**Kick-off: bridge camera**

We need a bridge camera: a still and video camera whose power zoom lens stays on the body. It is for travellers and wildlife watchers who won't carry a bag of lenses. Plan for 60,000 a year.

**Picture**
- On the 13.2 x 8.8 mm sensor module, the diagonal view runs from 75° or wider to 5° or narrower.
- f/4.5 or brighter throughout. Focus from infinity to 1 m.
- End to end of the zoom in 3 s, with the camera pointing any way, including straight up.
- It is hand-held even at the longest setting, so shake must be countered.

**Handling**
- The right hand holds and shoots. The left, under the lens, can set aperture, zoom and focus.
- The aperture control clicks for stills and is silent for video.
- The screen tilts to face at least 90° up and 35° down.
- A flash is built in.
- Two and a half hours of use on one battery.

**Size and loads**
- Switched off: at most 165 mm wide over the strap fittings, 110 mm high and 160 mm deep over the eyepiece.
- At most 950 g with battery.
- Either strap fitting alone holds 30 N.
- A hand that pushes or pulls the extended lens must not break its drive.
- Dust and the odd splash; no rain rating.

**It must fit**
- M72 x 0.75 filters
- 1/4-20 UNC tripod screws, with 5.5 mm of thread
- ISO 518 accessories
- SD cards
- our 7.2 V, 1,020 mAh battery, 18.5 x 32 x 45 mm

**Shop and service**
We mould plastics, and turn and stamp metal. Our mould tools open straight and may have slides, but no unscrewing cores. Service must be able to take the front glass out and put it back without new parts.

The designer's answer:

**Folding a long lens into 160 mm**

The sensor's half diagonal is 7.93 mm. A 5° view needs about 182 mm of focal length, and a 75° view about 10.3 mm. I take 8.8 to 220 mm, which gives 84° to 4.1°. At 220 mm and f/4 the front opening must be 220 / 4 = 55 mm. The 72 mm filter thread leaves room for a 60 mm glass behind a 55.2 mm opening, so the filter size and the speed agree.

The front glass has to move 66 mm between the ends of the zoom. With the lens in, the camera is 145 mm deep over the eyecup. A lens of fixed length would make it 211 mm, far over the limit. So the front barrel slides out of a fixed sleeve.

Behind it, the variator group must go 24 mm the other way, and a relay and a focus group must follow to keep the image on the sensor.

**One turning tube, two movements**

One cam barrel drives both the front barrel and the variator, so they can't fall out of step. Grooves are the usual cam, but steep grooves in a tube need an unscrewing core or a ring of slides. I use raised cams instead, three outside and three inside, each gripped by a pair of steel pins. One side of each cam faces forward and the other backward, so two mould halves that open straight can form them. Along the pull, the outer cams fill 112° of every 120° and the inner ones 115°. That limits the turn to 96° and makes the outer cams steep: 66 mm in 96° is 51° at the pins.

The relay could have cams too, but a second inner row would lie in the shadow of the first and couldn't be moulded. It gets its own stepper with a 0.4 mm lead screw. The focus group has another, riding on the relay frame, with 9 mm of travel. Both frames and the variator slide on two ground 2 mm rods.

Pointing up, the motor lifts the front group. Glass (88 g), barrel, filter ring and bezel come to about 185 g, so I take 2 N. With greased cams at a friction of 0.12, that asks 2 x 31.75 x tan(51° + 7°) = 102 Nmm, or about 120 with the friction of the barrel's keys. The motor's 90 Nmm through 32 and 152 teeth gives 428 Nmm. At a friction of 0.3 the same lift takes about 415 Nmm, so the grease isn't optional.

The motor has a worm, which holds any setting without power. A hand on the barrel would then break something, so its output has a clutch that slips at 0.12 Nm. At the cam that is 570 Nmm, or about 20 N on the barrel. The pinion's teeth then carry 570 / 38 = 15 N, about 23 MPa, where damp PA6 yields near 40.

**What the left hand turns**

A zoom ring geared to the cam can't drive the worm backwards, so it would have to drag the clutch round at every use. So all three rings only give signals, read by a sensor strip in the sleeve. They are turned from aluminium tube and anodised. The zoom ring is 20.8 mm wide, the focus ring 15 mm and the aperture ring 8.1 mm, so they can be told apart by feel. The aperture ring has 16 notches for a steel click leaf. For video, a slider holds the leaf down.

The iris has nine blades. The relay group's glass shifts by 0.35 mm each way against shake.

**The body round the lens**

The optical axis is 42 mm above the base, and the sleeve leaves only 2.75 mm under it. The 10 mm tripod socket therefore stands 36 mm to the side. The battery fills the grip.

A fixed flash in the hump would sit about 46 mm above the axis, with the lens in its beam. A sprung hood that folds over the lens lifts it to about 83 mm, and adds nothing to the height when shut.

The front shell carries the lens on four screws. Each strap lug is held by a 2.2 x 13 mm screw that passes through the rear cover and the lug, and 7.5 mm into the front shell, so the strap's pull doesn't cross the cover's seams.

The screen hangs on a stainless arm with two pairs of hinges. The upper pair turns it up and the lower pair tips it down. O-rings 1.5 mm thick, squeezed into 1.2 mm gaps, give the friction.

**Making it**

At 60,000 a year, moulds suit nearly every shaped piece. Shells, sleeve and frames are polycarbonate, with 1.6 mm walls in the shells and about half a degree of draft. The cam and guide barrels are glass-filled PBT for stiffness. Gear, iris ring and flash latch are acetal, since they rub or bend. Draft spoils a seat for glass, so the front barrel is bored and threaded on a lathe after moulding. Grip skin and eyecup are moulded rubber. Shoe, screen arm, blades and sensor plate are stamped. The zinc strap lugs are cast and the springs wound, which our shop doesn't do, so both go outside.

I buy the glass groups, motors, stabiliser, shutter, sensor, card socket, displays, switches, flash parts, rods, pins and screws.

The lens core is built first: relay frame into the guide barrel, then gear, cam barrel with variator, rods, baffle, front barrel and sensor. Sleeve and core are screwed into the front shell from behind, and the rings go on from the front. The filter ring, which holds both front glasses, screws in last on an M69 thread. Three beads of silicone lock it, and they shear for service. Then come the battery box, grip skin and top cover. The rear cover brings the main board; its leads are plugged in while it lies open.

**Against the brief**

Size is met: 147 mm of 165 over the lugs with their rings hanging, 97 mm of 110 over the shoe and 145 mm of 160 deep. I estimate 816 g of the 950 allowed, to be weighed.

View and f-number are met to first order: 84° to 4.1° for 75° to 5°, and f/4 at worst for f/4.5. Focus reaches 0.72 m on the same basis, for 1 m. Each group is still a single thick lens, and aberrations aren't corrected; that is the largest job left.

The barrel's full zoom takes 456° of pinion at 40 rpm, or 1.9 s. The relay stepper must then average about 1,200 rpm, and about 3,000 near the wide end, so the 3 s is to be tested; if it can't follow, its screw needs a coarser lead. Pointing up, the motor could lift about 7 N, which leaves 5 N for the felt wiper's drag, still to be measured; held level, the extended barrel's overhang rubs in the sleeve, and that is to be tested. Shake correction is to be tested.

All three settings are under the left hand, and the clicks can be silenced: met. The screen turns 107° up and 42° down, for 90° and 35°: met. Friction alone holds it shut.

The flash is built in, but at the widest view I expect the lens to half shade the bottom 3 % of the picture, and more up close. That stays open: a longer hood must lift the head higher. The raised head also looks about 20° down, so its window is a prism that levels the beam.

The battery holds 7.2 x 1.02 = 7.3 Wh. At an estimated 2.8 W that is 2.6 h, only 5 % over the 2.5 h, so it isn't shown: the power must be added up part by part and measured.

At 30 N the strap ring's wire sees about 850 MPa, which hard spring wire takes. The screws' hold in the shell is to be pull-tested. A slow push or pull on the lens slips the clutch, and at full reach a pull ends on the sleeve's stop: met. A sharp knock is to be tested.

A felt ring wipes the barrel, but the shells' seams only butt and the doors have no seals, so dust and splashes are to be tested; if they get in, the seams need lips and the doors gaskets.

Filter thread, tripod thread (6 mm, for 5.5), shoe slot (18.7 x 2.2 mm) and battery (18.9 x 32.4 mm of bay at its top) fit: met. A door alone would hold no SD card, so a push-push socket stands behind it, on the front of the main board. Its slot is 24.2 x 2.2 mm, for a card of 24 x 2.1 mm. From the shut door to the slot's end there are 33.45 mm: 32 for the card, 1 for the push that frees it and 0.45 to spare. SD cards are met by these sizes, and the card's fit is to be tested. The shoe has no leaf spring, so a loose accessory may rattle until one is added. No piece needs an unscrewing core: met. The front glass comes out, glued in its filter ring, and goes back with fresh silicone: met, though the beads' grip against a tight filter is to be tested.

Several fits are finer than ordinary mouldings scatter, among them those of the zoom gear, the iris ring and the front barrel in its sleeve. Their tools must be tuned to size. The dials are glued on, so they don't come off cleanly. The main board has no radio, and no HDMI, microphone or headphone socket.

design.py (build123d, millimetres) builds the pieces and their assembly, and ends with product, the parts list, where each made piece names the folder of its shop programs. Its other words: bodies: what moves as one, the first standing still; joins: how the copies of a body hold; joints: a tree, each at 0 in the pose drawn; loops: pins that close a linkage; couples: gears, screws, belts and cables; springs: their two ends; cables: drawn only; order: each copy with the way it comes from, and how far; show: about six seconds of the product at work; stands: false if it is held, hung or bolted down; along: threaded on before the wire is fixed; bends: pressed aside as the other moves; limbs: a latch, tab or flap that bends as part of its piece; yearly: how many are made in a year; spec: the ratings, loads, sizes and flows of such a product. Part 1 of 3:

FILE: design.py
from functools import cache
from math import acos, atan2, copysign, cos, degrees, exp, hypot, log, pi, radians, sin, tan

from build123d import *


DRAFT, SHUT_OFF = 0.01, 0.07  # slope of moulded walls, and of edges at which a mould's steel shuts on steel
WALL, SKIN, MAT, BOARD_T, PILOT, SPIGOT = 1.6, 1.0, 0.8, 1.0, 1.4, 3.5  # PILOT: for 1.7 mm thread-forming screws; SPIGOT: a boss, where it passes a key mat
COVE, EDGE = WALL / 2, 0.2  # the radius between moulded walls; the break on turned edges
THIRDS = (0, 120, 240)

# Body, in the product's frame: the lens looks along -y, the grip is at -x
LEFT, RIGHT, REAR, NOSE, CHIN, PROW = -85.5, 47, 36, -27, -13, -24
SEAM_Y, SEAM_Z, REAR_SEAM_Z, AXIS_Z = 18, 61, 70, 42
HUMP_X, SNOUT_X, SNOUT_Y, FINDER_Z, SKIN_END = 19.5, 18, 50, 78.5, -25.5
FINDER_SCREWS, FLASH = [(-16, 29), (16, 29)], (22, -39, -33, 2.6)  # FLASH: the head's width, front, back and height, on the hood's underside
DECK_Z, DECK_TILT, GRIP_TILT, CREASE_Y = 74.3, 8, 15, 2.5
ROOF = [(-31, 84.4, 86.9, 88.1), (-12, 84.2, 90.8, 92.5), (4, 83.9, 92.7, 94.7), (20, 83.5, 93.4, 95.4), (36, 83.3, 93.2, 95.0)]  # y; z of flank, shoulder, crown
SHOE_Y, SHOE_Z, SHOE_LONG, SHOE_T = 37, 91.8, 18, 0.8
SHOE_SLOT, SHOE_GAP, SHOE_MOUTH, SHOE_FLOOR = 18.7, 2.2, 12.6, 1.5  # ISO 518 accessory shoe
SHOE_SCREWS = [(x, SHOE_Y + y) for x in (-4.5, 4.5) for y in (-5.5, 5.5)]
HOOD_PIVOT, HOOD_LIFT, HOOD_PIN_X, HOOD_PIN_D, HOOD_WALL, HOOD_COVER_T = (0, 20.5, 91.7), 75, 16.6, 1.5, 1.2, 0.8
HOOD_WIRE, HOOD_COIL_R, HOOD_TURNS, HOOD_PITCH, HOOD_LEGS, HOOD_SPRING_X = 0.5, 1.3, 12, 0.55, ((4.5, 9), (6, 0)), 5.8  # legs: length, slope
HOOK_X, HOOK_Z, HOOK_SCREW, HOOK_FLEX, HOOK_W, HOOK_BEND = -16, (80.2, 81.5), (-12.4, 12.7), (-15, -24), 6.6, 7  # the flash latch
HOOD_SENSOR, MICROPHONE_AT, SPEAKER, SPEAKER_D, SPEAKER_SOCKET = (8, 6), (41, 6), (-75.5, 33.4, 20), 10, (-75.5, 9)
TOP_KEYS, FLASH_KEY = [(-73, 76.6), (-64, 77.9), (-43.5, 81.7)], (-32, 85.4)  # x, top
KEY_D, TOP_KEY_Y, DIAL_R = 4.2, 6.5, 9
TOP_BOARD_Z, TOP_BOARD_SCREWS = 69.2, [(-68.5, 12.3), (-37.5, 11.5)]
LAMP = (-43.5, -3.7, 76.1)
LAMP_FLAT = 2.85  # on the window's rim, for its gate
LUG_Z, LUG_OUT, LUG_IN, LUG_T = 60.3, 4.0, 4.7, 2
BODY_SCREW_IN, BODY_SCREW_Z, BODY_SCREW_Y = 4.3, 55.8, 23.5  # from the back, through rear cover and lug into the front shell
SIDE_SCREW_Y, SIDE_SCREW_Z, TAB_T, TAB_IN = 21.2, (7, 67.4), 3.4, 3.4
TRIPOD = (-36, 5)
BAY, BATTERY = (-69, -0.3), (18.5, 32, 45)
BATTERY_Z, BAY_MOUTH, BAY_COVE, LATCH_ROOT, LATCH_BEND, LATCH_W = 3.8, 4.4, 0.6, 19, 6, 7
BAY_KEY_Y, EJECTOR_AT, EJECTOR_SPRING = 5, (-72.5, -1.5), (0.45, 6, 9)  # spring: wire, outside, fitted length
BAY_TOP, BAY_EAR_Y, BAY_SCREWS, TIE, CONTACTS = 53, 13, [(-54.9, 10), (-54.9, 22)], (-63, -1.5), (-69, -10)
BOARD_Y, BOARD_SCREWS = 27, [(-58, 9.5), (-58, 48), (39, 9), (33.5, 53.5)]
REAR_KEYS = [(-58, 29), (-58, 37), (-58, 21), (-66, 29), (-50, 29), (-50, 12), (-66, 12), (-50, 46)]
CARD_Z, CARD_DOOR, BATTERY_DOOR, DOOR_T = 29, (35, 12, 2.8), (20, 40, 9.8), 1.7  # doors: wide, long, corner radius
CARD_CATCH, BATTERY_CATCH, CARD_BEND, BATTERY_BEND = (-5.5, 7.5, 0.1), (-1.8, 12, 0.45), 5, 9  # catches: tip, root, height of the barb
CATCH_W, BARB, TETHER = 1.5, 0.8, 10.5
CARD_GAP, SWITCH_HIGH = 0.45, 1.6  # from the latched SD card to its door; an Omron B3U-1000P key switch
SD_CARD = (32, 24, 2.1)  # long, wide, thick
BATTERY_SWING, CARD_SWING, PORT = 104, 118, (29.3, 24)
SCREEN, SCREEN_PIVOT, SCREEN_LIFT, SCREEN_PIN_D, ARM_LUG = (76, 56), (0, 40.2, 57), 107, 2, 5
ARM_LONG, ARM_T, ARM_RISE, ARM_TILT, ARM_GAP, FLEX_Z = 49.5, 0.8, 4.1, 42, 1.2, 16  # ARM_GAP squeezes a 1.5 mm O-ring at each pivot

# Lens, in its own frame: z is the distance ahead of the body, on the optical axis
LENS = Pos(0, 0, AXIS_Z) * Rot(90, 0, 0)
COLLAR_R, COLLAR_Z, COLLAR_FLARE = 40.85, 19.2, 0.1
SLEEVE_R, SLEEVE_END, RING_BORE, RING_R = 39.25, 79.4, 39.4, 40.4
APERTURE_Z, SPACER_Z, ZOOM_Z, FOCUS_Z, END_Z = (30.1, 38.2), (38.3, 42), (42.1, 62.9), (63.2, 78.2), (78.3, 80.4)
RIB_MODULE, RIBS, RIB_LAND, LAND_R = 0.3, 271, 0.8, 40.2
APERTURE_R, APERTURE_TURN, FLUTE_D, FLUTE_DEEP, FLUTE_STEP, FLUTES = 41.2, (-24, 36), 1.5, 0.3, 2.2, 30
FLUTE_STARTS, INDEX_AT, TICK_STEP, TICK_D, TICK_DEEP = (138, -22), 90, 4, 1, 0.1
SEALS, WIPER_R, WIPER_T = (52, 70), (35.2, 38.4), 0.8
LEAD_IN, LEAD_IN_ANGLE = 1.1, 15  # ISO 3601-2, for a 1 mm O-ring
CLICK_AT, CLICK_TURN = 227, 7
CLICK_R, CLICK_Z, SLIDER_HALF, NUB_AT, NUB_BEND = 38.3, (20, 25.7), 13, -25, 3.2  # the slider's groove and its detent
LEAF_AT, LEAF_SEAT, LEAF_Z, LEAF_T, LEAF_BEND = CLICK_AT + 3, 38, (30.4, 34.4), 0.3, 1.2  # the click leaf
LEAF_ROOT, LEAF_LEGS, LEAF_ANGLES = 8, (16.5, 0.4, 0.5), (25, -80)
FILTER_D, FILTER_PITCH, FILTER_Z, FILTER_R, HOOD_LUG_R, HOOD_LUG_SPAN = 72, 0.75, (80.5, 85), 38, 38.9, 84  # M72 x 0.75 filter thread
BARREL_R, BARREL_Z, GLASS_R, SECOND_R, BEZEL_Z = 35.4, (-13, 78.5), 30, 29, 81.3
STROKE, VARIATOR_STROKE, RELAY_STROKE, FOCUS_STROKE, CAM_TURN = 66, 24, 15.5, 9, 96  # three cams of more turn would overlap in the mould
STUD_D, STUD_LONG, STUD_HOLE, STUD_SPARE, STUD_PLAY, KEY_R = 2.5, 4, 2.55, 0.6, 0.01, 37.75  # followers and keys: steel pins, set against a master cam while their glue cures
KEY_W, STRIP_W, STRIP_R, FLANGE_END, THREAD_D, THREAD_Z = STUD_D + 0.06, 5.2, 38, -7.8, 69, 73.5  # THREAD_D: M69 x 0.75, for the front cell
CAM_Z, OUTER_CAM_Z, INNER_CAM_Z, BARREL_STUD_Z, VARIATOR_STUD_Z = (-16.2, 60), -13.8, 33.1, -10, 58.5
PLATE_Z, EAR_Z, WEB_Z = (-19.6, -18), (-13.6, -12), (12.4, 14)
LENS_SCREWS, PILOT_D = [(-41, 15), (41.8, 6), (-26, -35), (26, -35)], 4  # the first and the last stand in pilots
GEAR_MODULE, GEAR_TEETH, PINION_TEETH, MOTOR_SCREW = 0.5, 152, 32, 10.6
MOTOR_X = -GEAR_MODULE * (GEAR_TEETH + PINION_TEETH) / 2
BLADES, BLADE_T, BLADE_STEP, PIVOT_D, PIVOT_R, PEG_R, IRIS_R, IRIS_TURN = 9, 0.1, 0.13, 1.5, 11.5, 16.5, 7, 9.8
IRIS_MODULE, IRIS_TEETH, IRIS_PINION, IRIS_Z = 0.4, 90, 12, (15.3, 16.5)
ROD_R, ROD_LONG, BUSH_D, FOCUS_PLATE, LEAD, STEPPER_D, SHIFT = 20.3, 80, 2.02, (-4, -2.4), 0.4, 6, 0.35
SENSOR_Z, SENSOR_SCREW_R, GASKET_R, GASKET_T = (-24.4, -23.4), 30, (24.4, 27.4), 3

# A first-order optical design, with the image at z = -17.9. Each group is drawn as the one thick lens of its power
# focal length       8.8   15    35    60    110   220
# f-number, open     2.2   2.8   3.6   3.8   3.9   4
# cam, degrees       0     13.6  42    60.3  80.2  96
# relay, forward     0.3   5.7   12.5  15    15.2  14.9
# focus, back        5.6   4.4   4.8   5.6   5.6   2.9   at infinity
#                    5.6   4.5   5.1   6.2   7.4   8     at 720 mm
GLASSES = {  # radius, rim from and to, forward bulge of back and front; refractive index, focal length
    "Front glass": ((GLASS_R, 73, 77.7, 0.2, 3.8), 1.6, 211.6),
    "Second glass": ((SECOND_R, 68, 69.8, 0.45, 2.9), 1.6, 288.8),
    "Variator glass": ((13.5, 59, 67.4, 5.8, -1.6), 1.88, -15.9),
    "Relay glass": ((7.5, 5, 9, -1.45, 1.45), 1.7, 15.5),
    "Focus glass": ((7.5, -5, -1.4, 2, -0.6), 1.8, -14.2)}


def around(r, angle, z=0):
    return Vector(r * cos(radians(angle)), r * sin(radians(angle)), z)


def deck(x):
    return DECK_Z + (x - LEFT) * tan(radians(DECK_TILT))


IRIS_MOTOR, FOCUS_MOTOR, RELAY_MOTOR = around(IRIS_MODULE * (IRIS_TEETH + IRIS_PINION) / 2, 250), around(19.8, 35), around(19.8, 150)
RELEASE_X, RELEASE_Y = -66.3, -13.8
RELEASE = Plane((RELEASE_X, RELEASE_Y, deck(RELEASE_X) - (CREASE_Y - RELEASE_Y) * tan(radians(GRIP_TILT))), x_dir=(1, 0, tan(radians(DECK_TILT))),
                z_dir=(-tan(radians(DECK_TILT)), -tan(radians(GRIP_TILT)), 1)).location
DIALS = [Pos(-75, 26, 72.7) * Rot(0, -DECK_TILT, 0), Pos(35.5, 22, 79.4) * Rot(0, 0, 90)]  # exposure; mode
DIAL_SCREW, RELEASE_SCREW = 5.2, 6.5
BATTERY_HINGE = Pos(BAY[0], SEAM_Y, DOOR_T)
CARD_HINGE = Plane((LEFT + 0.1 + DOOR_T, SEAM_Y, CARD_Z), x_dir=(0, 0, 1), z_dir=(1, 0, 0)).location
DOORS = [(BATTERY_DOOR, BATTERY_HINGE), (CARD_DOOR, CARD_HINGE)]
SIDES = [(LEFT, 1), (RIGHT, -1)]  # outer face, and the way in
BODY_SCREWS = [Vector(x + way * BODY_SCREW_IN, BODY_SCREW_Y, BODY_SCREW_Z) for x, way in SIDES]
HOOD_FLOOR = Pos(HOOD_PIVOT) * Rot(5, 0, 0) * Pos(0, 0, -1.8)  # the hood's underside; the floor of its well lies 0.1 lower
X, Y, Z = Vector(1, 0, 0), Vector(0, 1, 0), Vector(0, 0, 1)
ARM_PIVOT, ARM_X = Vector(SCREEN_PIVOT) - Z * ARM_LONG, SCREEN[0] / 2 + ARM_GAP + ARM_T


# Plain bodies

def slab(x0, x1, y0, y1, z0, z1):
    return Solid.make_box(abs(x1 - x0), abs(y1 - y0), abs(z1 - z0), Plane((min(x0, x1), min(y0, y1), min(z0, z1))))


def peg(start, way, d, length, slope=0):
    """A round pin or hole; it narrows from its start by slope."""
    at = Plane(start, z_dir=way)
    return Solid.make_cone(d / 2, d / 2 - slope * length, length, at) if slope else Solid.make_cylinder(d / 2, length, at)


def rod(d, z0, z1, at=(0, 0), slope=0):
    return peg((*tuple(at)[:2], z0), Z * (z1 - z0), d, abs(z1 - z0), slope)


def revolved(*points, start=0, span=360):
    """(r, z) points turned about Z."""
    return Solid.revolve(Face(Wire.make_polygon([around(r, start, z) for r, z in points])), span, Axis.Z)


def ring(r0, r1, z0, z1, start=0, span=360):
    return revolved((r0, z0), (r1, z0), (r1, z1), (r0, z1), start=start, span=span)


def outline(corners, z=0, inset=0):
    """A closed line through (x, y, radius) corners, counter-clockwise."""
    points, arcs = [Vector(x, y, z) for x, y, _ in corners], []
    for k, (point, (*_, r)) in enumerate(zip(points, corners)):
        a, b = (point - points[k - 1]).normalized(), (points[(k + 1) % len(points)] - point).normalized()
        turn = atan2(a.cross(b).Z, a.dot(b))
        r = copysign(r, turn)
        centre = point - a * r * tan(turn / 2) + Z.cross(a) * r
        arcs.append([centre - Z.cross(way) * (r - inset) for way in (a, (a + b).normalized(), b)])
    return Wire([e for k, arc in enumerate(arcs) for e in (Edge.make_line(arcs[k - 1][2], arc[0]), Edge.make_three_point_arc(*arc))])


def pad(w, h, r, z0, z1, slope=DRAFT, at=(0, 0)):
    """A block with round corners that narrows from z0 to z1."""
    corners = [(at[0] + i * w / 2, at[1] + j * h / 2, r) for i, j in ((-1, -1), (1, -1), (1, 1), (-1, 1))]
    if not slope:
        return Solid.extrude(Face(outline(corners, z0)), Z * (z1 - z0))
    return Solid.make_loft([outline(corners, z0), outline(corners, z1, slope * abs(z1 - z0))], ruled=True)


def rounded(body, r, end=-1):
    """The body with the edges of its top (-1) or its bottom (0) rounded."""
    return body.solid().fillet(r, body.faces().sort_by(Axis.Z)[end].edges())


def coved(room, r):
    """A shell's room, rounded where its ceiling meets its upright walls."""
    ceiling = {e for f in room.faces() if f.normal_at().Z > 0.3 for e in f.edges()}
    walls = [f for f in room.faces() if abs(f.normal_at().Z) < 0.1]
    return room.solid().fillet(r, [e for f in walls for e in f.edges() if e in ceiling and e.center().Z > f.center().Z])


def d_shaft(d, z0, z1):
    return rod(d, z0, z1).cut(slab(d / 2 - 0.5, d, -d, d, z0, z1))


def teeth(module, count, z0, z1, backlash=0.08, turn=0):
    """An involute spur gear, 20 degrees, with a tooth at the angle turn."""
    pitch = module * count / 2
    base, edges = pitch * cos(radians(20)), []
    involute = lambda r: tan(a := acos(min(base / r, 1))) - a
    half = lambda r: degrees((pi * module - 2 * backlash) / (4 * pitch) + involute(pitch) - involute(r))
    radii = (pitch - 1.25 * module, pitch, pitch + module)
    flank = lambda k, side: [around(r, turn + k * 360 / count + side * half(r), z0) for r in radii]
    curve = lambda p: Edge.make_three_point_arc(*p) if count < 60 else Edge.make_line(p[0], p[2])
    for k in range(count):
        up, down = flank(k, -1), flank(k, 1)[::-1]
        edges += [curve(up), Edge.make_line(up[2], down[0]), curve(down), Edge.make_line(down[2], flank(k + 1, -1)[0])]
    return Solid.extrude(Face(Wire(edges)), Z * (z1 - z0))


def twisted(z0, z1, sector, crowns=(0, 0)):
    """A loft through ring sectors; sector(z) gives inner and outer radius, first and last angle. A crown draws the ends of that arc back."""
    wires = []
    for z in (z0 + (z1 - z0) * k / 12 for k in range(13)):
        r0, r1, a, b = sector(z)
        arcs = [Edge.make_three_point_arc(around(r + back, p, z), around(r, (a + b) / 2, z), around(r + back, q, z)) for r, back, p, q in ((r1, -crowns[1], a, b), (r0, crowns[0], b, a))]
        wires.append(Wire([arcs[0], Edge.make_line(arcs[0] @ 1, arcs[1] @ 0), arcs[1], Edge.make_line(arcs[1] @ 1, arcs[0] @ 0)]))
    return Solid.make_loft(wires)


def thirds(shape):
    return [shape.rotate(Axis.Z, a) for a in THIRDS]


def countersink(at, way):
    return [peg(Vector(at) - way, way, 3.3, 1.1), peg(Vector(at) + way * 0.1, way, 3.3, 0.7, 1)]


# Lens: fixed sleeve and control rings

SLEEVE_STOP = FLANGE_END + STROKE + 0.1
SLEEVE_BORE = [(36.97, EAR_Z[0]), (36.25, SLEEVE_STOP)]
PILOTS, PILOT_HIGH, PILOT_SLOT = LENS_SCREWS[::3], 1.4, 0.6


def make_sleeve():
    lip = SLEEVE_END - WIPER_T
    with BuildPart() as p:
        add(revolved((WIPER_R[1] + 0.05, SLEEVE_END), (SLEEVE_R, SLEEVE_END), (SLEEVE_R, EAR_Z[0]), *SLEEVE_BORE, (35.9, SLEEVE_STOP), (35.7, lip - 3), (BARREL_R + 0.06, lip - 2.5), (BARREL_R + 0.06, lip), (WIPER_R[1] + 0.05, lip)))
        add(slab(-50, 50, -KEY_W / 2, KEY_W / 2, EAR_Z[1], SLEEVE_STOP), mode=Mode.SUBTRACT)  # straight slots for the front barrel's keys
        add(ears(*EAR_Z).cut(rod(2 * SLEEVE_R - 1, *EAR_Z)))
        add(slab(-STRIP_R, STRIP_R, -KEY_W / 2, KEY_W / 2, *EAR_Z), mode=Mode.SUBTRACT)
        with BuildSketch(Plane.XY.offset(EAR_Z[0])):  # the pilot beside the motor sets the guide barrel's place, the other its turn
            with Locations(LENS_SCREWS[1:3]):
                Circle(1.3)
            with Locations(PILOTS[0]):
                Circle(PILOT_D / 2 + 0.05)
            near, far = map(Vector, PILOTS)
            SlotCenterPoint(far, far + (far - near).normalized() * PILOT_SLOT / 2, PILOT_D + 0.1)
        extrude(amount=EAR_Z[1] - EAR_Z[0], mode=Mode.SUBTRACT)
        add([rod(d, *EAR_Z, (MOTOR_X, y)) for d, y in ((4.04, 0), (1.9, MOTOR_SCREW), (1.9, -MOTOR_SCREW))], mode=Mode.SUBTRACT)
        add([ring(38.55, 40, z - 0.75, z + 0.75) for z in SEALS] + [ring(CLICK_R, 40, *CLICK_Z)], mode=Mode.SUBTRACT)  # O-rings; click slider
        add([slab(s * STRIP_R, s * 40, -STRIP_W / 2, STRIP_W / 2, EAR_Z[1], end) for s, end in ((1, 75), (-1, SLEEVE_STOP + 1))], mode=Mode.SUBTRACT)  # rebates for sensor strip and slot cover
        with BuildSketch(Plane.XY.offset(CLICK_Z[1]).rotated((0, 0, LEAF_AT))):  # the click leaf's seat, and room for it to bend
            Polygon((LEAF_SEAT, 11), (LEAF_SEAT, 0), (LEAF_SEAT - 2.4, -17), (41, -17), (41, 11), align=None)
        extrude(amount=LEAF_Z[1] + 0.1 - CLICK_Z[1], dir=Z, mode=Mode.SUBTRACT)
        add([peg(around(CLICK_R + 0.35, CLICK_AT + NUB_AT - turn, CLICK_Z[0] + 0.55) + X, -X, 2, 4).cut(rod(2 * CLICK_R, 0, 30)) for turn in (0, CLICK_TURN)], mode=Mode.SUBTRACT)  # its two detents
    return p.part


def ears(z0, z1):
    """They take the lens screws and the zoom motor, and bridge the slots."""
    with BuildPart() as p:
        with BuildSketch(Plane.XY.offset(z0)):
            for at in map(Vector, LENS_SCREWS):
                SlotCenterPoint(at * 0.92, at, 6.4)
            with Locations((MOTOR_X + 2, 0)):
                RectangleRounded(14, 2 * MOTOR_SCREW + 6, 3)
            with Locations((SLEEVE_R, 0)):
                RectangleRounded(5, 14, 2)
        extrude(amount=z1 - z0)
    return p.part


COVER = (SLEEVE_STOP - EAR_Z[1] + 0.8, STRIP_W - 0.2, 0.3)


def make_slot_cover():
    """It keeps light and dust out of the key slot that has no sensor strip.."""
    with BuildPart() as p:
        Box(*COVER, align=(Align.MIN, Align.CENTER, Align.MIN))
    return p.part


def make_wiper():
    """Felt in the sleeve's mouth, as cut: it wipes the front barrel and filters the air that the lens breathes.."""
    with BuildPart() as p:
        add(ring(*WIPER_R, 0, WIPER_T))
    return p.part


def click_window():
    """Its ends lean by 3 degrees, where the mould shuts off"""
    top = 25.6
    half = lambda z: 5.1 + degrees((top - z) * tan(radians(3)) / RING_R)
    return twisted(COLLAR_Z, top, lambda z: (39, 42, CLICK_AT - CLICK_TURN - half(z), CLICK_AT + half(z)))


def make_index_ring():
    z0, z1 = COLLAR_Z + 0.05, APERTURE_Z[0] - 0.1
    with BuildPart() as p:
        add(revolved((39.52, z0), (RING_R + 0.15, z0), (RING_R + 0.35, z0 + 0.3), (RING_R + 0.15, z1), (39.33, z1)))
        add(ring(39.45, 40.2, z1, z1 + 1.1, start=-4, span=8))  # the aperture ring's stop
        add(click_window(), mode=Mode.SUBTRACT)
    return p.part


def make_click_slider():
    """At OFF its finger holds the click leaf down, clear of the aperture ring. A nub on a springy arm keeps it at either end."""
    (z0, z1), inner = (CLICK_Z[0] + 0.1, CLICK_Z[1] - 0.1), CLICK_R + 0.1
    with BuildPart() as p:
        add(ring(inner, 39.2, z0, z1, start=-SLIDER_HALF, span=2 * SLIDER_HALF))
        add(ring(39, 40.9, z0, 25.4, start=-5, span=10))
        add([rod(0.8, z0, 25.4, around(40.8, a)) for a in range(-4, 5, 2)])
        add(ring(inner + 0.05, 39.28, z0, LEAF_Z[1], start=-2.2, span=4.4))  # finger
        add(ring(inner, 39.2, z0, z0 + 1.3, start=NUB_AT - 1.5, span=2 - NUB_AT - SLIDER_HALF))  # arm
        add(peg(around(inner, NUB_AT, z0 + 0.3), around(1, NUB_AT), 1.6, 0.78))
    return p.part

def make_click_leaf():
    """Drawn free: its nose stands 0.45 into the aperture ring. It runs along +x from its root, and +z is outward.."""
    at, edges, wide = Pos(0, LEAF_T / 2), [], LEAF_Z[1] - LEAF_Z[0]
    for leg, angle in zip(LEAF_LEGS, (*LEAF_ANGLES, 0)):
        edges.append(Edge.make_line(at.position, (at := at * Pos(leg, 0, 0)).position))
        if angle:
            r = copysign(LEAF_BEND + LEAF_T / 2, angle)
            turns = [at * Pos(0, r) * Rot(0, 0, angle * k / 2) * Pos(0, -r) for k in range(3)]
            edges.append(Edge.make_three_point_arc(*(t.position for t in turns)))
            at = turns[2]
    with BuildPart() as p:
        with BuildSketch(Plane.YZ), Locations((0, LEAF_T / 2)):
            Rectangle(wide, LEAF_T)
        sweep(path=Wire(edges).rotate(Axis.X, 90))
    return p.part


LEAF = Rot(0, 0, LEAF_AT) * Plane((LEAF_SEAT, LEAF_ROOT, sum(LEAF_Z) / 2), x_dir=-Y, z_dir=X).location
FLUTE_R = APERTURE_R + FLUTE_D / 2 - FLUTE_DEEP
TICKS = [(around(APERTURE_R + TICK_D / 2 - TICK_DEEP, INDEX_AT - turn), 1.4 if k % 3 else 2.4) for k, turn in enumerate(range(APERTURE_TURN[0], APERTURE_TURN[1] + 1, TICK_STEP))]  # place, length
NOTCH_R, NOTCH_DEEP, NOTCH_D, NOTCH_ENDS = 40.35, 1.2, 2, (3.4 - APERTURE_TURN[0], -3.4 - APERTURE_TURN[1])
CLICKS, CLICK_LONG = [around(RING_BORE + 0.3 - NOTCH_D / 2, LEAF_AT - 15 - turn) for turn in range(APERTURE_TURN[0], APERTURE_TURN[1] + 1, TICK_STEP)], 4.6  # a notch for each tick


def rim(r, z0, z1):
    """A control ring's outside, from the front, with both edges broken."""
    return [(r - EDGE, z1), (r, z1 - EDGE), (r, z0 + EDGE), (r - EDGE, z0)]


def seal_bore(z0, z1):
    """From the front. Either mouth leads the O-ring in, so the ring goes on either way round; tumbling rounds the edges."""
    mouth = RING_BORE + LEAD_IN * tan(radians(LEAD_IN_ANGLE))
    return [(mouth, z1), (RING_BORE, z1 - LEAD_IN), (RING_BORE, z0 + LEAD_IN), (mouth, z0)]


def make_aperture_ring():
    z0, z1 = APERTURE_Z
    with BuildPart() as p:
        add(revolved(*rim(APERTURE_R, z0, z1), (RING_BORE, z0), (RING_BORE, z1)))
        add([rod(FLUTE_D, z0, z1, around(FLUTE_R, a + k * FLUTE_STEP)) for a in FLUTE_STARTS for k in range(FLUTES)], mode=Mode.SUBTRACT)
        add([rod(TICK_D, z1 - long, z1, at) for at, long in TICKS] + [rod(NOTCH_D, z0, z0 + CLICK_LONG, at) for at in CLICKS], mode=Mode.SUBTRACT)
        with BuildSketch(Plane.XY.offset(z0)):  # stop notch
            SlotArc(Edge.make_three_point_arc(*(around(NOTCH_R - NOTCH_D / 2, a) for a in (NOTCH_ENDS[0], 0, NOTCH_ENDS[1]))), NOTCH_D)
        extrude(amount=NOTCH_DEEP, mode=Mode.SUBTRACT)
    return p.part


def ribbed(z0, z1):
    with BuildPart() as p:
        add(teeth(RIB_MODULE, RIBS, z0 + RIB_LAND, z1 - RIB_LAND, 0))
        add(revolved(*rim(LAND_R, z0, z1), (0, z0), (0, z1)))
        add(revolved(*seal_bore(z0, z1), (0, z0), (0, z1)), mode=Mode.SUBTRACT)
    return p.part


def make_zoom_ring():
    return ribbed(*ZOOM_Z)


def make_focus_ring():
    return ribbed(*FOCUS_Z)


def make_spacer_ring():
    z0, z1 = SPACER_Z
    with BuildPart() as p:
        add(revolved((39.34, z0), (RING_R + 0.3, z0), (RING_R + 0.26, z1 - 0.3), (RING_R, z1), (39.3, z1)))
        add(rod(0.7, z0, z1, around(RING_R + 0.5, INDEX_AT), -DRAFT), mode=Mode.SUBTRACT)  # index for the aperture ticks
    return p.part


def make_end_ring():
    z0, z1 = END_Z
    with BuildPart() as p:
        add(revolved((39.3, z0), (RING_R + 0.1, z0), (RING_R + 0.07, z1 - 0.4), (RING_R - 0.3, z1), (35.8, z1), (35.8, SLEEVE_END), (39.3, SLEEVE_END)))
    return p.part


# Lens: front barrel

def studs(tip, way, z, half_cam, stroke):
    """A follower on each side of each cam, just touching it. tip: the radius at which it bears; way: +1 if it stands outside the cam."""
    side = half_cam + degrees((STUD_D / 2 + STUD_PLAY) * hypot(1 / tip, radians(CAM_TURN / stroke)))
    return [Plane(around(tip, a, z), z_dir=around(way, a)) for a in (90 + third + s * side for third in THIRDS for s in (-1, 1))]


OUTER_CAM_HALF, INNER_CAM_HALF, CELL_R, CELL_END = 2.5, 3.5, 34.1, 66
BARREL_STUDS = studs(31.75, 1, BARREL_STUD_Z, OUTER_CAM_HALF, STROKE) + [Plane(around(KEY_R - STUD_LONG, a, BARREL_STUD_Z), z_dir=around(1, a)) for a in (0, 180)]
VARIATOR_STUDS = [at.offset(-1.35) for at in studs(25.7, -1, VARIATOR_STUD_Z, INNER_CAM_HALF, VARIATOR_STROKE)]


def stud_holes(seats):
    return [peg(at.offset(-STUD_SPARE).origin, at.z_dir, STUD_HOLE, STUD_LONG + 2 * STUD_SPARE) for at in seats]


def barrel_moulding():
    z0, z1 = BARREL_Z
    return revolved((33.24, z0), (36.19, z0), (36.19, BARREL_STUD_Z), (36.17, FLANGE_END), (BARREL_R, FLANGE_END), (BARREL_R, z1), (33.98, z1), (33.2, BARREL_STUD_Z))


def make_front_barrel():
    with BuildPart() as p:
        add(barrel_moulding())
        add([rod(2 * CELL_R, CELL_END, BARREL_Z[1]), rod(THREAD_D, THREAD_Z - 1.5, BARREL_Z[1]), *stud_holes(BARREL_STUDS)], mode=Mode.SUBTRACT)
    return p.part


FILTER_OUTSIDE = [(CELL_R - 0.35, 66.5), (CELL_R - 0.03, 66.8), (CELL_R - 0.03, THREAD_Z), (THREAD_D / 2, THREAD_Z), (THREAD_D / 2, BARREL_Z[1]), (BARREL_R, BARREL_Z[1]), (BARREL_R, FILTER_Z[0]),
                  (FILTER_R - EDGE, FILTER_Z[0]), (FILTER_R, FILTER_Z[0] + EDGE), (FILTER_R, 83.5), (HOOD_LUG_R - EDGE, 83.5), (HOOD_LUG_R, 83.5 + EDGE), (HOOD_LUG_R, 84.7), (HOOD_LUG_R - 0.3, FILTER_Z[1])]
CELL_RELIEF = 1.3
FILTER_INSIDE = [(FILTER_D / 2 + EDGE, FILTER_Z[1]), (FILTER_D / 2, FILTER_Z[1] - EDGE), (FILTER_D / 2, BEZEL_Z), (GLASS_R + 0.05, BEZEL_Z), (GLASS_R + 0.05, 73), (SECOND_R + 0.05, 73), (SECOND_R + 0.05, 68), (27.5, 68), (27.5, 66.5)]
LUG_CUTTER, LUG_FLOOR, LUG_GAP = 6, 83, 88 - HOOD_LUG_SPAN / 2


def make_filter_ring():
    with BuildPart() as p:
        add(revolved(*FILTER_OUTSIDE, *FILTER_INSIDE))
        add(ring(CELL_R - 0.1, BARREL_R, BARREL_Z[1] - CELL_RELIEF, BARREL_Z[1]), mode=Mode.SUBTRACT)
        for level, taper in ((LUG_FLOOR, 0), (FILTER_Z[1] - EDGE, -45)):  # what the mill takes between the two hood lugs, and its chamfer
            with BuildSketch(Plane.XY.offset(level)):
                for a in (0, 180):
                    SlotArc(Edge.make_three_point_arc(*(around(FILTER_R + LUG_CUTTER / 2, a + k * LUG_GAP) for k in (-1, 0, 1))), LUG_CUTTER)
            extrude(amount=3, taper=taper, mode=Mode.SUBTRACT)
    return p.part


BEZEL_OUTSIDE = [(29.9, 78.4), (29.9, BEZEL_Z), (35.4, BEZEL_Z), (35.4, 82.3 - EDGE), (35.4 - EDGE, 82.3)]
BEZEL_INSIDE = [(29 + EDGE, 82.05), (28.95, 82.05 - EDGE), (28.6, 80), (27.6 + EDGE, 79.85), (27.6, 79.85 - EDGE), (27.6, 78.4)]


def make_bezel():
    with BuildPart() as p:
        add(revolved(*BEZEL_OUTSIDE, *BEZEL_INSIDE))
    return p.part


def glass(r, z0, z1, back, front):
    """A lens with its rim from z0 to z1; its faces bulge forward by back and front."""
    with BuildPart() as p:
        with BuildSketch(Plane.XZ):
            with BuildLine():
                TangentArc((0, z0 + back), (r, z0), tangent=(1, 0))
                Line((r, z0), (r, z1))
                TangentArc((0, z1 + front), (r, z1), tangent=(1, 0))
                Line((0, z1 + front), (0, z0 + back))
            make_face()
        revolve(axis=Axis.Z)
    return p.part


# Lens: zoom mechanism

def outer_cam(z):
    return 90 - (z - BARREL_STUD_Z) * CAM_TURN / STROKE


def inner_cam(z):
    return 90 + (z - VARIATOR_STUD_Z) * CAM_TURN / VARIATOR_STROKE


def ahead_of_outer_cam(z):
    return outer_cam(z), outer_cam(OUTER_CAM_Z) + 3 + 0.08 * (z - OUTER_CAM_Z)


def ahead_of_inner_cam(z):
    return inner_cam(INNER_CAM_Z) - 4 - 0.14 * (z - INNER_CAM_Z), inner_cam(z)


def guide_r(z):
    return 25.5 + DRAFT * (CAM_Z[1] - z)


def make_cam_barrel():
    """Raised cams outside and inside. The wall ahead of each cam is drafted forward, the wall behind it backward."""
    z0, z1 = CAM_Z
    bore, outside, taper = 27.7, 30.6, 0.96
    forward = revolved((bore - 0.1, z1), (outside + 0.1, z1), (outside + 0.1 + taper, z0), (bore - 0.1 - taper, z0))
    with BuildPart() as p:
        add(revolved((bore, z1), (outside, z1), (outside - taper, z0 + 2.1), (outside - taper - 0.04, z0), (bore + taper + 0.04, z0), (bore + taper, z0 + 2.1)))
        add(thirds(forward & twisted(OUTER_CAM_Z, z1, lambda z: (29.2, 42, *ahead_of_outer_cam(z)))))
        add(thirds(forward & twisted(INNER_CAM_Z, z1, lambda z: (18, 29, *ahead_of_inner_cam(z)))))
        add(thirds(twisted(OUTER_CAM_Z, z1, lambda z: (29.5, 33.05, outer_cam(z) - OUTER_CAM_HALF, outer_cam(z) + OUTER_CAM_HALF), (0, 0.25))))
        add(thirds(twisted(INNER_CAM_Z, z1, lambda z: (guide_r(z) + 0.06, 28.6, inner_cam(z) - INNER_CAM_HALF, inner_cam(z) + INNER_CAM_HALF), (0.25, 0))))
        add(thirds(slab(27, 32, -2.55, 2.55, z0, z0 + 1.9)), mode=Mode.SUBTRACT)
    return p.part


def make_zoom_gear():
    z0, z1 = PLATE_Z[1] + 0.1, CAM_Z[0] + 1.9
    with BuildPart() as p:
        add(teeth(GEAR_MODULE, GEAR_TEETH, z0, z1))
        add([rod(2 * guide_r(z0) + 0.2, z0, z1), rod(2 * guide_r(z0) + 1.2, z0, z0 + 0.6, slope=1)], mode=Mode.SUBTRACT)  # its mouth clears the guide barrel's root
        add(revolved((28.55, CAM_Z[0]), (35.6, CAM_Z[0]), (35.7, z1), (28.5, z1)), mode=Mode.SUBTRACT)
        add(thirds(slab(28, 31, -2.5, 2.5, z0, z1 - 0.1)))
    return p.part


def make_pinion():
    z0, z1 = PLATE_Z[1] + 0.1, EAR_Z[0] - 0.3
    with BuildPart() as p:
        add(teeth(GEAR_MODULE, PINION_TEETH, z0, z1, turn=180 / PINION_TEETH))
        add(revolved((3, z0 + 1.7), (5.7, z0 + 1.7), (5.8, z1), (2.9, z1)), mode=Mode.SUBTRACT)
        add(d_shaft(3.04, z0, z1), mode=Mode.SUBTRACT)
    return p.part


PIVOTS = [around(PIVOT_R, k * 360 / BLADES) for k in range(BLADES)]
RODS = [(ROD_R, 0), (-ROD_R, 0)]
SENSOR_SCREWS = [around(SENSOR_SCREW_R, 90 + a) for a in THIRDS]
GUIDE_END, ROD_SEAT, PEG_SUNK, RELAY_SEAT, HOME_AT = 61, FOCUS_PLATE[0] - FOCUS_STROKE - 0.1, 0.5, PLATE_Z[1] + 8, 100
SLOT_END = VARIATOR_STUD_Z - VARIATOR_STROKE - 2.1
FOCUS_BUSH, RELAY_BUSH = (FOCUS_PLATE[0], WEB_Z[0] - 0.1), (-1, WEB_Z[1])


def make_guide_barrel():
    z0, z1 = PLATE_Z
    seat = SENSOR_Z[1] + 0.7 * GASKET_T
    fin = lambda angle, top: pad(3.4, 1, 0.2, top, z1, -DRAFT, (22.5, 0)).rotate(Axis.Z, angle)
    with BuildPart() as p:
        add(revolved((17.4, z0), (24.5, z0), (24.55, seat), (GASKET_R[1] - 0.3, seat), (GASKET_R[1] - 0.25, z0), (37, z0), (37, z1), (guide_r(z1), z1), (guide_r(GUIDE_END), GUIDE_END), (24.3, GUIDE_END), (23.58, z1), (17.4, z1)))
        for z, r in ((z1, COVE), (z0, COVE / 2)):  # the roots of the tube and of the gasket's seat
            fillet(p.edges().filter_by(GeomType.CIRCLE).filter_by_position(Axis.Z, z - 0.1, z + 0.1).sort_by(SortBy.RADIUS)[1:3], r)
        for at in LENS_SCREWS:
            with BuildSketch(Plane.XY.offset(z0)):
                SlotCenterPoint(Vector(at) * 0.9, at, 5.6)
            extrude(amount=z1 - z0)
            add([rod(5.2, z1, EAR_Z[0], at, 0.02)] + [rod(PILOT_D, EAR_Z[0], EAR_Z[0] + PILOT_HIGH, at)] * (at in PILOTS))
            add(rod(2.6, z0, EAR_Z[1], at, DRAFT), mode=Mode.SUBTRACT)
        add(thirds(pad(13.6, 12, 1, SLOT_END, GUIDE_END, -DRAFT, (0, 25))), mode=Mode.SUBTRACT)
        add([fin(300, WEB_Z[0] - 0.1), fin(HOME_AT, WEB_Z[0] - 1.6)])  # the relay frame's stop, and the flag for its home sensor
        add([rod(4.4, z0, ROD_SEAT, at, 0.02) for at in RODS] + [rod(3.8, z0, z0 - 2.4, at, 0.02) for at in SENSOR_SCREWS] + [rod(STEPPER_D + 2, z0, z1 + 2.5, RELAY_MOTOR)])
        add([rod(2.04, ROD_SEAT, z1 - 0.4, at) for at in RODS] + [rod(PILOT, z0 - 2.4, z1, at) for at in SENSOR_SCREWS] + [rod(STEPPER_D + 0.04, z1, z1 + 3, RELAY_MOTOR)], mode=Mode.SUBTRACT)
    return p.part


def make_baffle():
    """It holds the front ends of the guide rods, and leaves the cam barrel 0.05 of end play."""
    z0 = CAM_Z[1] + 0.05
    with BuildPart() as p:
        add(revolved((17, GUIDE_END - 0.4), (24, GUIDE_END - 0.4), (24.1, GUIDE_END), (25.52, GUIDE_END), (25.54, z0), (27.8, z0), (28, GUIDE_END), (30.5, GUIDE_END), (30.5, 62.6), (26.5, 62.6), (26.3, 62.3), (18.5, 62.3), (17, 61.4)))
        add([rod(2.04, z0, 63, at) for at in RODS] + thirds(slab(-7.5, 7.5, 21.4, 25.4, z0, GUIDE_END)), mode=Mode.SUBTRACT)
    return p.part


def fork(at, z0, z1):
    """A slot round the second guide rod, open to the outside."""
    return slab(at[0] - copysign(1.4, at[0]), 1.5 * at[0], -1.03, 1.03, z0, z1)


def variator_moulding():
    z, (r, back, *_) = VARIATOR_STUD_Z, GLASSES["Variator glass"][0]
    with BuildPart() as p:
        add(revolved((r - 0.5, back - 1), (r + 1.4, back - 1), (r + 1.45, z), (23.3, z), (23.3, z + 2), (r + 1.5, z + 2), (r + 1.45, back + 2.8), (r + 0.02, back + 2.8), (r + 0.02, back), (r - 0.5, back)))
        add(thirds(ring(21.4, 25.3, z - 2, z + 2, start=74.8, span=30.4)))
        add(fork(RODS[1], z, z + 2), mode=Mode.SUBTRACT)
    return p.part


def make_variator_frame():
    """The rods centre it, and its three pairs of followers set its place and tilt."""
    with BuildPart() as p:
        add(variator_moulding())
        add([rod(BUSH_D, VARIATOR_STUD_Z, VARIATOR_STUD_Z + 2, RODS[0]), *stud_holes(VARIATOR_STUDS)], mode=Mode.SUBTRACT)
    return p.part


SHUTTER_R, STABILISER_R, STABILISER_Z, LEADS_AT = 12.5, 14, (2, 10.2), -70


def make_relay_frame():
    """The iris is built on its open front. A stepped collar on its back centres shutter and stabiliser."""
    (z0, z1), step = WEB_Z, STABILISER_Z[1]
    with BuildPart() as p:
        add(revolved((IRIS_R + 0.2, z0), (SHUTTER_R + 0.03, z0), (SHUTTER_R + 0.08, step), (STABILISER_R + 0.02, step), (STABILISER_R + 0.02, step - 2.8), (15.2, step - 2.8), (15.3, z0), (23.3, z0), (23.3, z1), (IRIS_R + 0.2, z1)))
        add(pad(5, 3, 0.3, z0, STABILISER_Z[0], -2 * DRAFT, (STABILISER_R, 0)).rotate(Axis.Z, LEADS_AT), mode=Mode.SUBTRACT)  # the shutter's leads leave through this notch
        add([revolved((0, z1), (PIVOT_D / 2, z1), (PIVOT_D / 2, IRIS_Z[1] - 0.4), (PIVOT_D / 2 - 0.25, IRIS_Z[1]), (0, IRIS_Z[1])).moved(Pos(at)) for at in PIVOTS])
        add([ring(PEG_R - 0.8, PEG_R + 0.8, z1 - PEG_SUNK, z1, k * 360 / BLADES - 2.3, IRIS_TURN + 4.6) for k in range(BLADES)], mode=Mode.SUBTRACT)  # the iris ring's pegs run in these
        add([rod(4.6, z0, RELAY_BUSH[0], RODS[1], DRAFT), rod(6.4, z0, z0 - 2.9, RELAY_MOTOR, 2 * DRAFT)])
        add([rod(BUSH_D, *RELAY_BUSH, RODS[1]), fork(RODS[0], z0, z1), rod(3.04, z0, z1, FOCUS_MOTOR), rod(4.04, z0 - 3, z1, RELAY_MOTOR)], mode=Mode.SUBTRACT)
        with BuildSketch(Plane.XY.offset(z0)):
            SlotCenterPoint(IRIS_MOTOR * 1.1, IRIS_MOTOR, 3.04)
        extrude(amount=z1 - z0, mode=Mode.SUBTRACT)
    return p.part


def make_focus_frame():
    z0, z1 = FOCUS_PLATE
    with BuildPart() as p:
        with BuildSketch(Plane.XY.offset(z0)):
            for at in (*map(Vector, RODS), FOCUS_MOTOR):
                SlotCenterPoint(at * 0.69, at, 5.8)
        extrude(amount=z1 - z0)
        add([rod(19, z1, z0 - 2, slope=DRAFT), rod(4.1, z1, FOCUS_BUSH[1], RODS[0], DRAFT), rod(5.4, z1, z1 + 1.4, FOCUS_MOTOR)])
        add(pad(1.8, 0.9, 0.2, z1, z1 + 2.9, at=(12.3, 0)))  # flag for its home sensor
        add([rod(13.5, z0 - 2, z1), rod(15.04, z0 - 1, z1), rod(BUSH_D, *FOCUS_BUSH, RODS[0]), rod(3, z0, z1 + 1.4, FOCUS_MOTOR), fork(RODS[1], z0, z1)], mode=Mode.SUBTRACT)
    return p.part


BLADE_SLOT, PEG_D, BLADE_TURN = (PEG_R - PIVOT_R, PEG_R - PIVOT_R + 0.6), 1.2, 30.6  # f/2.4 to f/16; each stop is reached from the open side, which takes up the backlash
BLADE_PLAY = 0.03
BLADE_BACK, BLADE_EDGE = ([(*tuple(around(r, a) - X * PIVOT_R)[:2], corner) for r, a, corner in side]
                          for side in (((12.2, 24, 1), (10.6, 32, 1), (10.7, 55, 6), (10.5, 80, 6)), [(IRIS_R + 0.25, a, 6) for a in (75, 45, 15)]))
BLADE_OUTLINE = [(7, -1.5, 1), (7, 1.5, 1), (0.6, 1.5, 0.5), *BLADE_BACK, (-13.4, 10.3, 0.6), (-13.4, 7.1, 0.6), *BLADE_EDGE, (-4, -1.5, 1)]


def make_blade():
    """About its pivot."""
    with BuildPart() as p:
        with BuildSketch():
            add(Face(outline(BLADE_OUTLINE)))
            Circle((PIVOT_D + BLADE_PLAY) / 2, mode=Mode.SUBTRACT)
            SlotCenterPoint((sum(BLADE_SLOT) / 2, 0), (BLADE_SLOT[1], 0), PEG_D + BLADE_PLAY, mode=Mode.SUBTRACT)
        extrude(amount=BLADE_T)
    return p.part


def make_iris_ring():
    with BuildPart() as p:
        add(teeth(IRIS_MODULE, IRIS_TEETH, *IRIS_Z, 0.06))
        add(rod(27, *IRIS_Z), mode=Mode.SUBTRACT)
        tip = WEB_Z[1] - PEG_SUNK + 0.03
        add([revolved((0, tip), (0.3, tip), (PEG_D / 2, tip + 0.4), (PEG_D / 2, IRIS_Z[0]), (0, IRIS_Z[0])).moved(Pos(at * (PEG_R / PIVOT_R))) for at in PIVOTS])
    return p.part


def make_iris_cover():
    z0, z1 = IRIS_Z
    with BuildPart() as p:
        add(revolved((IRIS_R + 0.2, z0 - 0.05), (13.44, z0 - 0.05), (13.44, z1 + 0.1), (15.5, z1 + 0.1), (15.5, z1 + 1.2), (IRIS_R + 1.5, z1 + 1.2)))
        add([rod(PIVOT_D + (0.3 if k else 0.06), z0 - 1, z1, at) for k, at in enumerate(PIVOTS)], mode=Mode.SUBTRACT)
    return p.part


SENSOR_PLATE_D, SENSOR_HOLE = 68, 2
SENSOR_SPRING, FOCUS_SPRING = (0.4, 4.8, 3.8), (0.3, 5, WEB_Z[0] - FOCUS_PLATE[1])  # wire, outside, fitted length
FLEX_SLOT, FLEX_SEAL = (16, 2, -16), (24, 8, 2, 1)  # for the flexes of sensor and lens: long, wide, place; long, wide, corner, thick

def make_sensor_plate():
    with BuildPart() as p:
        with BuildSketch():
            Circle(SENSOR_PLATE_D / 2)
            with Locations(SENSOR_SCREWS):
                Circle(SENSOR_HOLE / 2, mode=Mode.SUBTRACT)
            with Locations((0, FLEX_SLOT[2])):
                SlotCenterToCenter(*FLEX_SLOT[:2], mode=Mode.SUBTRACT)
        extrude(amount=SENSOR_Z[1] - SENSOR_Z[0])
    return p.part


def make_sensor_gasket():
    """As cut; between the sensor plate and the guide barrel it is squeezed by 30 %."""
    with BuildPart() as p:
        add(ring(*GASKET_R, 0, GASKET_T))
    return p.part


def make_flex_seal():
    """Foam, stuck behind the sensor plate over its slot."""
    with BuildPart() as p:
        add(pad(*FLEX_SEAL[:3], 0, FLEX_SEAL[3], 0))
    return p.part


def coil(wire, outside, length):
    return ring(outside / 2 - wire, outside / 2, 0, length)


def make_sensor_spring():
    return coil(*SENSOR_SPRING)


def make_focus_spring():
    """Round the focus frame's bush: it holds the nut against one flank of its screw, and the bush against its rod."""
    return coil(*FOCUS_SPRING)


# Body: outer forms. Each takes an inset, so that a shell is one form less another.

def ease(z, middle, width):
    return 1 / (1 + exp((middle - z) / width))


def plan(z, inset, prow, right, rear, lip=1.0, hollow=0.0):
    """The body seen from above; lip and hollow shape the front of the grip."""
    nose, inner, r = NOSE - 2.2 * lip + 3 * hollow, 2.4 * lip - 0.4 * hollow, max(2, inset + 1.2) if prow == PROW else 6
    return outline([(LEFT - 0.1, rear, 7), (LEFT + 0.3, -7, 40), (-77.5, nose, 13), (-57.5 + inner, nose, 9.5), (-53.5 + inner / 2, -2.6, 3.5), (-33, -5.8, 20),
                    (-HUMP_X, prow, r), (HUMP_X, prow, r), (33, -5.8, 20), (right - 0.25, -3, 7), (right + 0.1, rear, 4.5)], z, inset)


def heel(z):
    """How far the walls draw in toward the base."""
    return log(1 + exp(3 - 2 * z)) / 2


def based(rows, bottom, slope):
    return Solid.make_loft(rows).split(Plane((0, SEAM_Y, bottom), z_dir=(0, slope, 1)))


@cache
def front_form(inset, bottom):
    """Grip and front; it runs past both seams."""
    rows = [plan(z, inset + heel(z + bottom), CHIN, RIGHT + SKIN, 32, ease(z, 56.3, 0.9), exp(-((z - 49) / 9) ** 2)) for z in range(-1, 65, 2)]
    return based(rows, bottom, DRAFT if bottom > 0 else 0)


def above_seam(gap=0):
    return slab(-150, 150, -100, 100, 0, 100).moved(Pos(0, SEAM_Y, SEAM_Z + gap) * Rot(degrees(DRAFT), 0, 0))


def above_rear_seam():
    return slab(-150, 150, -100, 100, 0, 100).moved(Pos(0, SEAM_Y, REAR_SEAM_Z) * Rot(-degrees(DRAFT), 0, 0))


def behind_seam():
    return slab(-150, 150, SEAM_Y, 150, -50, 150)


def collar(gap, z0=COLLAR_Z, z1=1):
    r = lambda z: COLLAR_R + gap + (COLLAR_Z - z) * COLLAR_FLARE
    return revolved((0, z0), (r(z0), z0), (r(z1), z1), (0, z1)).moved(LENS * Rot(0, 0, 90))


@cache
def rear_form(inset):
    """Back and thumb rest; it runs past both seams."""
    rows = []
    for z in range(-1, 75, 2):
        back = REAR - 3.2 * ease(z, 66, 1.8)
        thumb = back + 1.2 + 6 * ease(z, 43, 3) * ease(62, z, 2.2)
        rows.append(outline([(LEFT - 0.1, 9, 4), (RIGHT + 0.1, 9, 4), (RIGHT - 0.2, back, 4.5), (-65, back, 8), (-74, thumb, 7), (LEFT + 0.25, thumb, 7)], z, inset + heel(z + inset)))
    return based(rows, inset, -DRAFT)


@cache
def roof(inset):
    """Deck and hump, above a level well under the seams. Inside, the flanks run into the deck without a crease."""
    def flank_line(start, *points):
        arc = Edge.make_three_point_arc(*points)
        return Edge.make_spline(list(points), [(points[0] - start).normalized(), arc % 1]) if inset else arc

    def section(y, flank, shoulder, crown):
        at = lambda x, z, lean: Vector(x + inset * sin(radians(lean)), y, z - inset * cos(radians(lean)))
        left = [Vector(-90, y, 40), at(-90, deck(-90), DECK_TILT), at(-42, deck(-42), DECK_TILT), at(-30.5, flank, 28), at(-HUMP_X + 0.3, shoulder, 30)]
        right = [Vector(-v.X, y, v.Z) for v in left]
        sides = [e for s in (left, right) for e in (Edge.make_line(s[0], s[1]), Edge.make_line(s[1], s[2]), flank_line(*s[1:]))]
        return Wire([*sides, Edge.make_three_point_arc(left[4], at(0, crown, 0), right[4]), Edge.make_line(right[0], left[0])])
    return Solid.make_loft([section(*row) for row in ROOF])


def hood_floor(drop):
    """All that is above the floor of the flash well."""
    return slab(-40, 40, -60, 30, 0, 30).moved(HOOD_FLOOR * Pos(0, 0, -0.1 - drop))


def hood_plan(inset, swing=0):
    """swing: room for the hood's nose and shoulders as it opens."""
    left = [(-HOOD_PIN_X, HOOD_PIVOT[1] + 4.1, max(1.8, inset + 1)), (-HOOD_PIN_X, 18.5 - 2 * swing, 2), (-21.2, 13 - swing, 4), (-23.4, -12 + swing / 2, 4), (-16, -20.5 + swing, 3)]
    return outline(left + [(-x, y, r) for x, y, r in left[::-1]], 0, inset)


def dial_pocket(seat, inset):
    return rod(2 * (DIAL_R + 0.9 + inset), 65, 100, seat.position, -DRAFT) & slab(-20, 20, -20, 20, -inset, 15).moved(seat)


def snout(inset):
    body = pad(2 * (SNOUT_X - inset), 2 * (SNOUT_Y - 30 - inset), 3 - inset, 50, 90.3 - inset, at=(0, 30)) & pad(2 * (SNOUT_X + 0.2 - inset), 80, 9 - inset, -24, -60, 0, (0, 50 - inset)).rotate(Axis.X, 90)
    return body.solid().fillet(COVE, [e for e in body.edges() if e.center().Y > SNOUT_Y - 3.5 and e.center().Z > 84]) if inset == WALL else body


@cache
def top_form(inset):
    with BuildPart() as p:
        add(Solid.make_loft([plan(z, inset + DRAFT * (z - SEAM_Z), PROW, RIGHT, REAR - 2.5) for z in (50, 100)], ruled=True))
        add(roof(inset), mode=Mode.INTERSECT)
        fall = slab(-40, 40, -40, 40, -inset, 30).moved(RELEASE)
        add(fall.intersect(slab(-60, 60, -60, 60, -inset, 60).moved(Pos(-49.2, 0, 76.5) * Rot(0, -40, 0))), mode=Mode.SUBTRACT)
        add([dial_pocket(DIALS[0], inset), slab(-15, 3 + inset, -3 - inset, 15, -inset, 15).moved(DIALS[0])], mode=Mode.SUBTRACT)
        if inset == WALL:
            add(hood_floor(inset) & slab(-40, 40, -60, 0, 0, 100), mode=Mode.SUBTRACT)
            add(coved(p.part, COVE), mode=Mode.REPLACE)
        if not inset:
            grip = p.faces().sort_by_distance(RELEASE.position)[0]
            fillet([e for e in grip.edges() if e.center().X < -49.5 and e.center().Y < CREASE_Y - 0.1], 0.9)
        add(snout(inset))
        add(pad(24.5 - 2 * inset, SHOE_LONG + 4 - 2 * inset, 2 - inset, 85, 94.3 - inset, at=(0, SHOE_Y - 1)))
        add(pad(SHOE_SLOT + 2 * SHOE_T + 0.2 + 2 * inset, 40 + 3 * inset, 0.5 + inset, SHOE_Z - inset, 100, -DRAFT, (0, SHOE_Y - SHOE_LONG / 2 + 19.9)), mode=Mode.SUBTRACT)
        add(dial_pocket(DIALS[1], inset), mode=Mode.SUBTRACT)
        well = Solid.make_loft([hood_plan(-inset - DRAFT * (z - 84)).moved(Pos(0, 0, z)) for z in (80, 100)], ruled=True)
        add(well.intersect(hood_floor(inset)), mode=Mode.SUBTRACT)
    return p.part


def under_top_cover():
    """What the top cover's rim stands on."""
    with BuildPart() as p:
        add(slab(-150, 150, -90, 90, 0, 80).cut(above_seam(0.05)))
        add(slab(-150, 150, SEAM_Y - 0.05, 90, 0, REAR_SEAM_Z + 0.05))
        add(collar(0.1, COLLAR_Z + 0.1, -2))
        add(rod(2 * COLLAR_R + 0.1, COLLAR_Z, 90).moved(LENS * Rot(0, 0, 90)))
    return p.part


# Body: shells

def door_plan(size, z, inset=0):
    """About its hinge: a door runs along -y, and +z is inside."""
    wide, long, r = size
    return outline([(-wide / 2, -long, r), (wide / 2, -long, r), (wide / 2, 6, 2.8), (-wide / 2, 6, 2.8)], z, inset)


def door_opening(size):
    hole = Solid.make_loft([door_plan(size, -3, -0.24), door_plan(size, 2.6, -0.18)], ruled=True)
    return [hole.cut(slab(-30, 30, DOOR_T + 0.5, 30, -5, 5)), peg((-size[0] / 2 - 1.9, 0, 0), X, 2.2, size[0] + 3.8)]


def hinge_rails(size, length):
    """They back the seats of a door's trunnions."""
    return [pad(1.9, 2.6, 0.3, 0, length, -DRAFT, (s * (size[0] / 2 + 0.85), 0.8)).rotate(Axis.X, 90) for s in (-1, 1)]


def side_tabs(z, y0):
    """The side screws bite into these."""
    return [pad(TAB_T, 4.8, 0.5, -y0, -SIDE_SCREW_Y - 2.1, DRAFT, (x + way * TAB_IN, z)).rotate(Axis.X, 90) for x, way in SIDES]
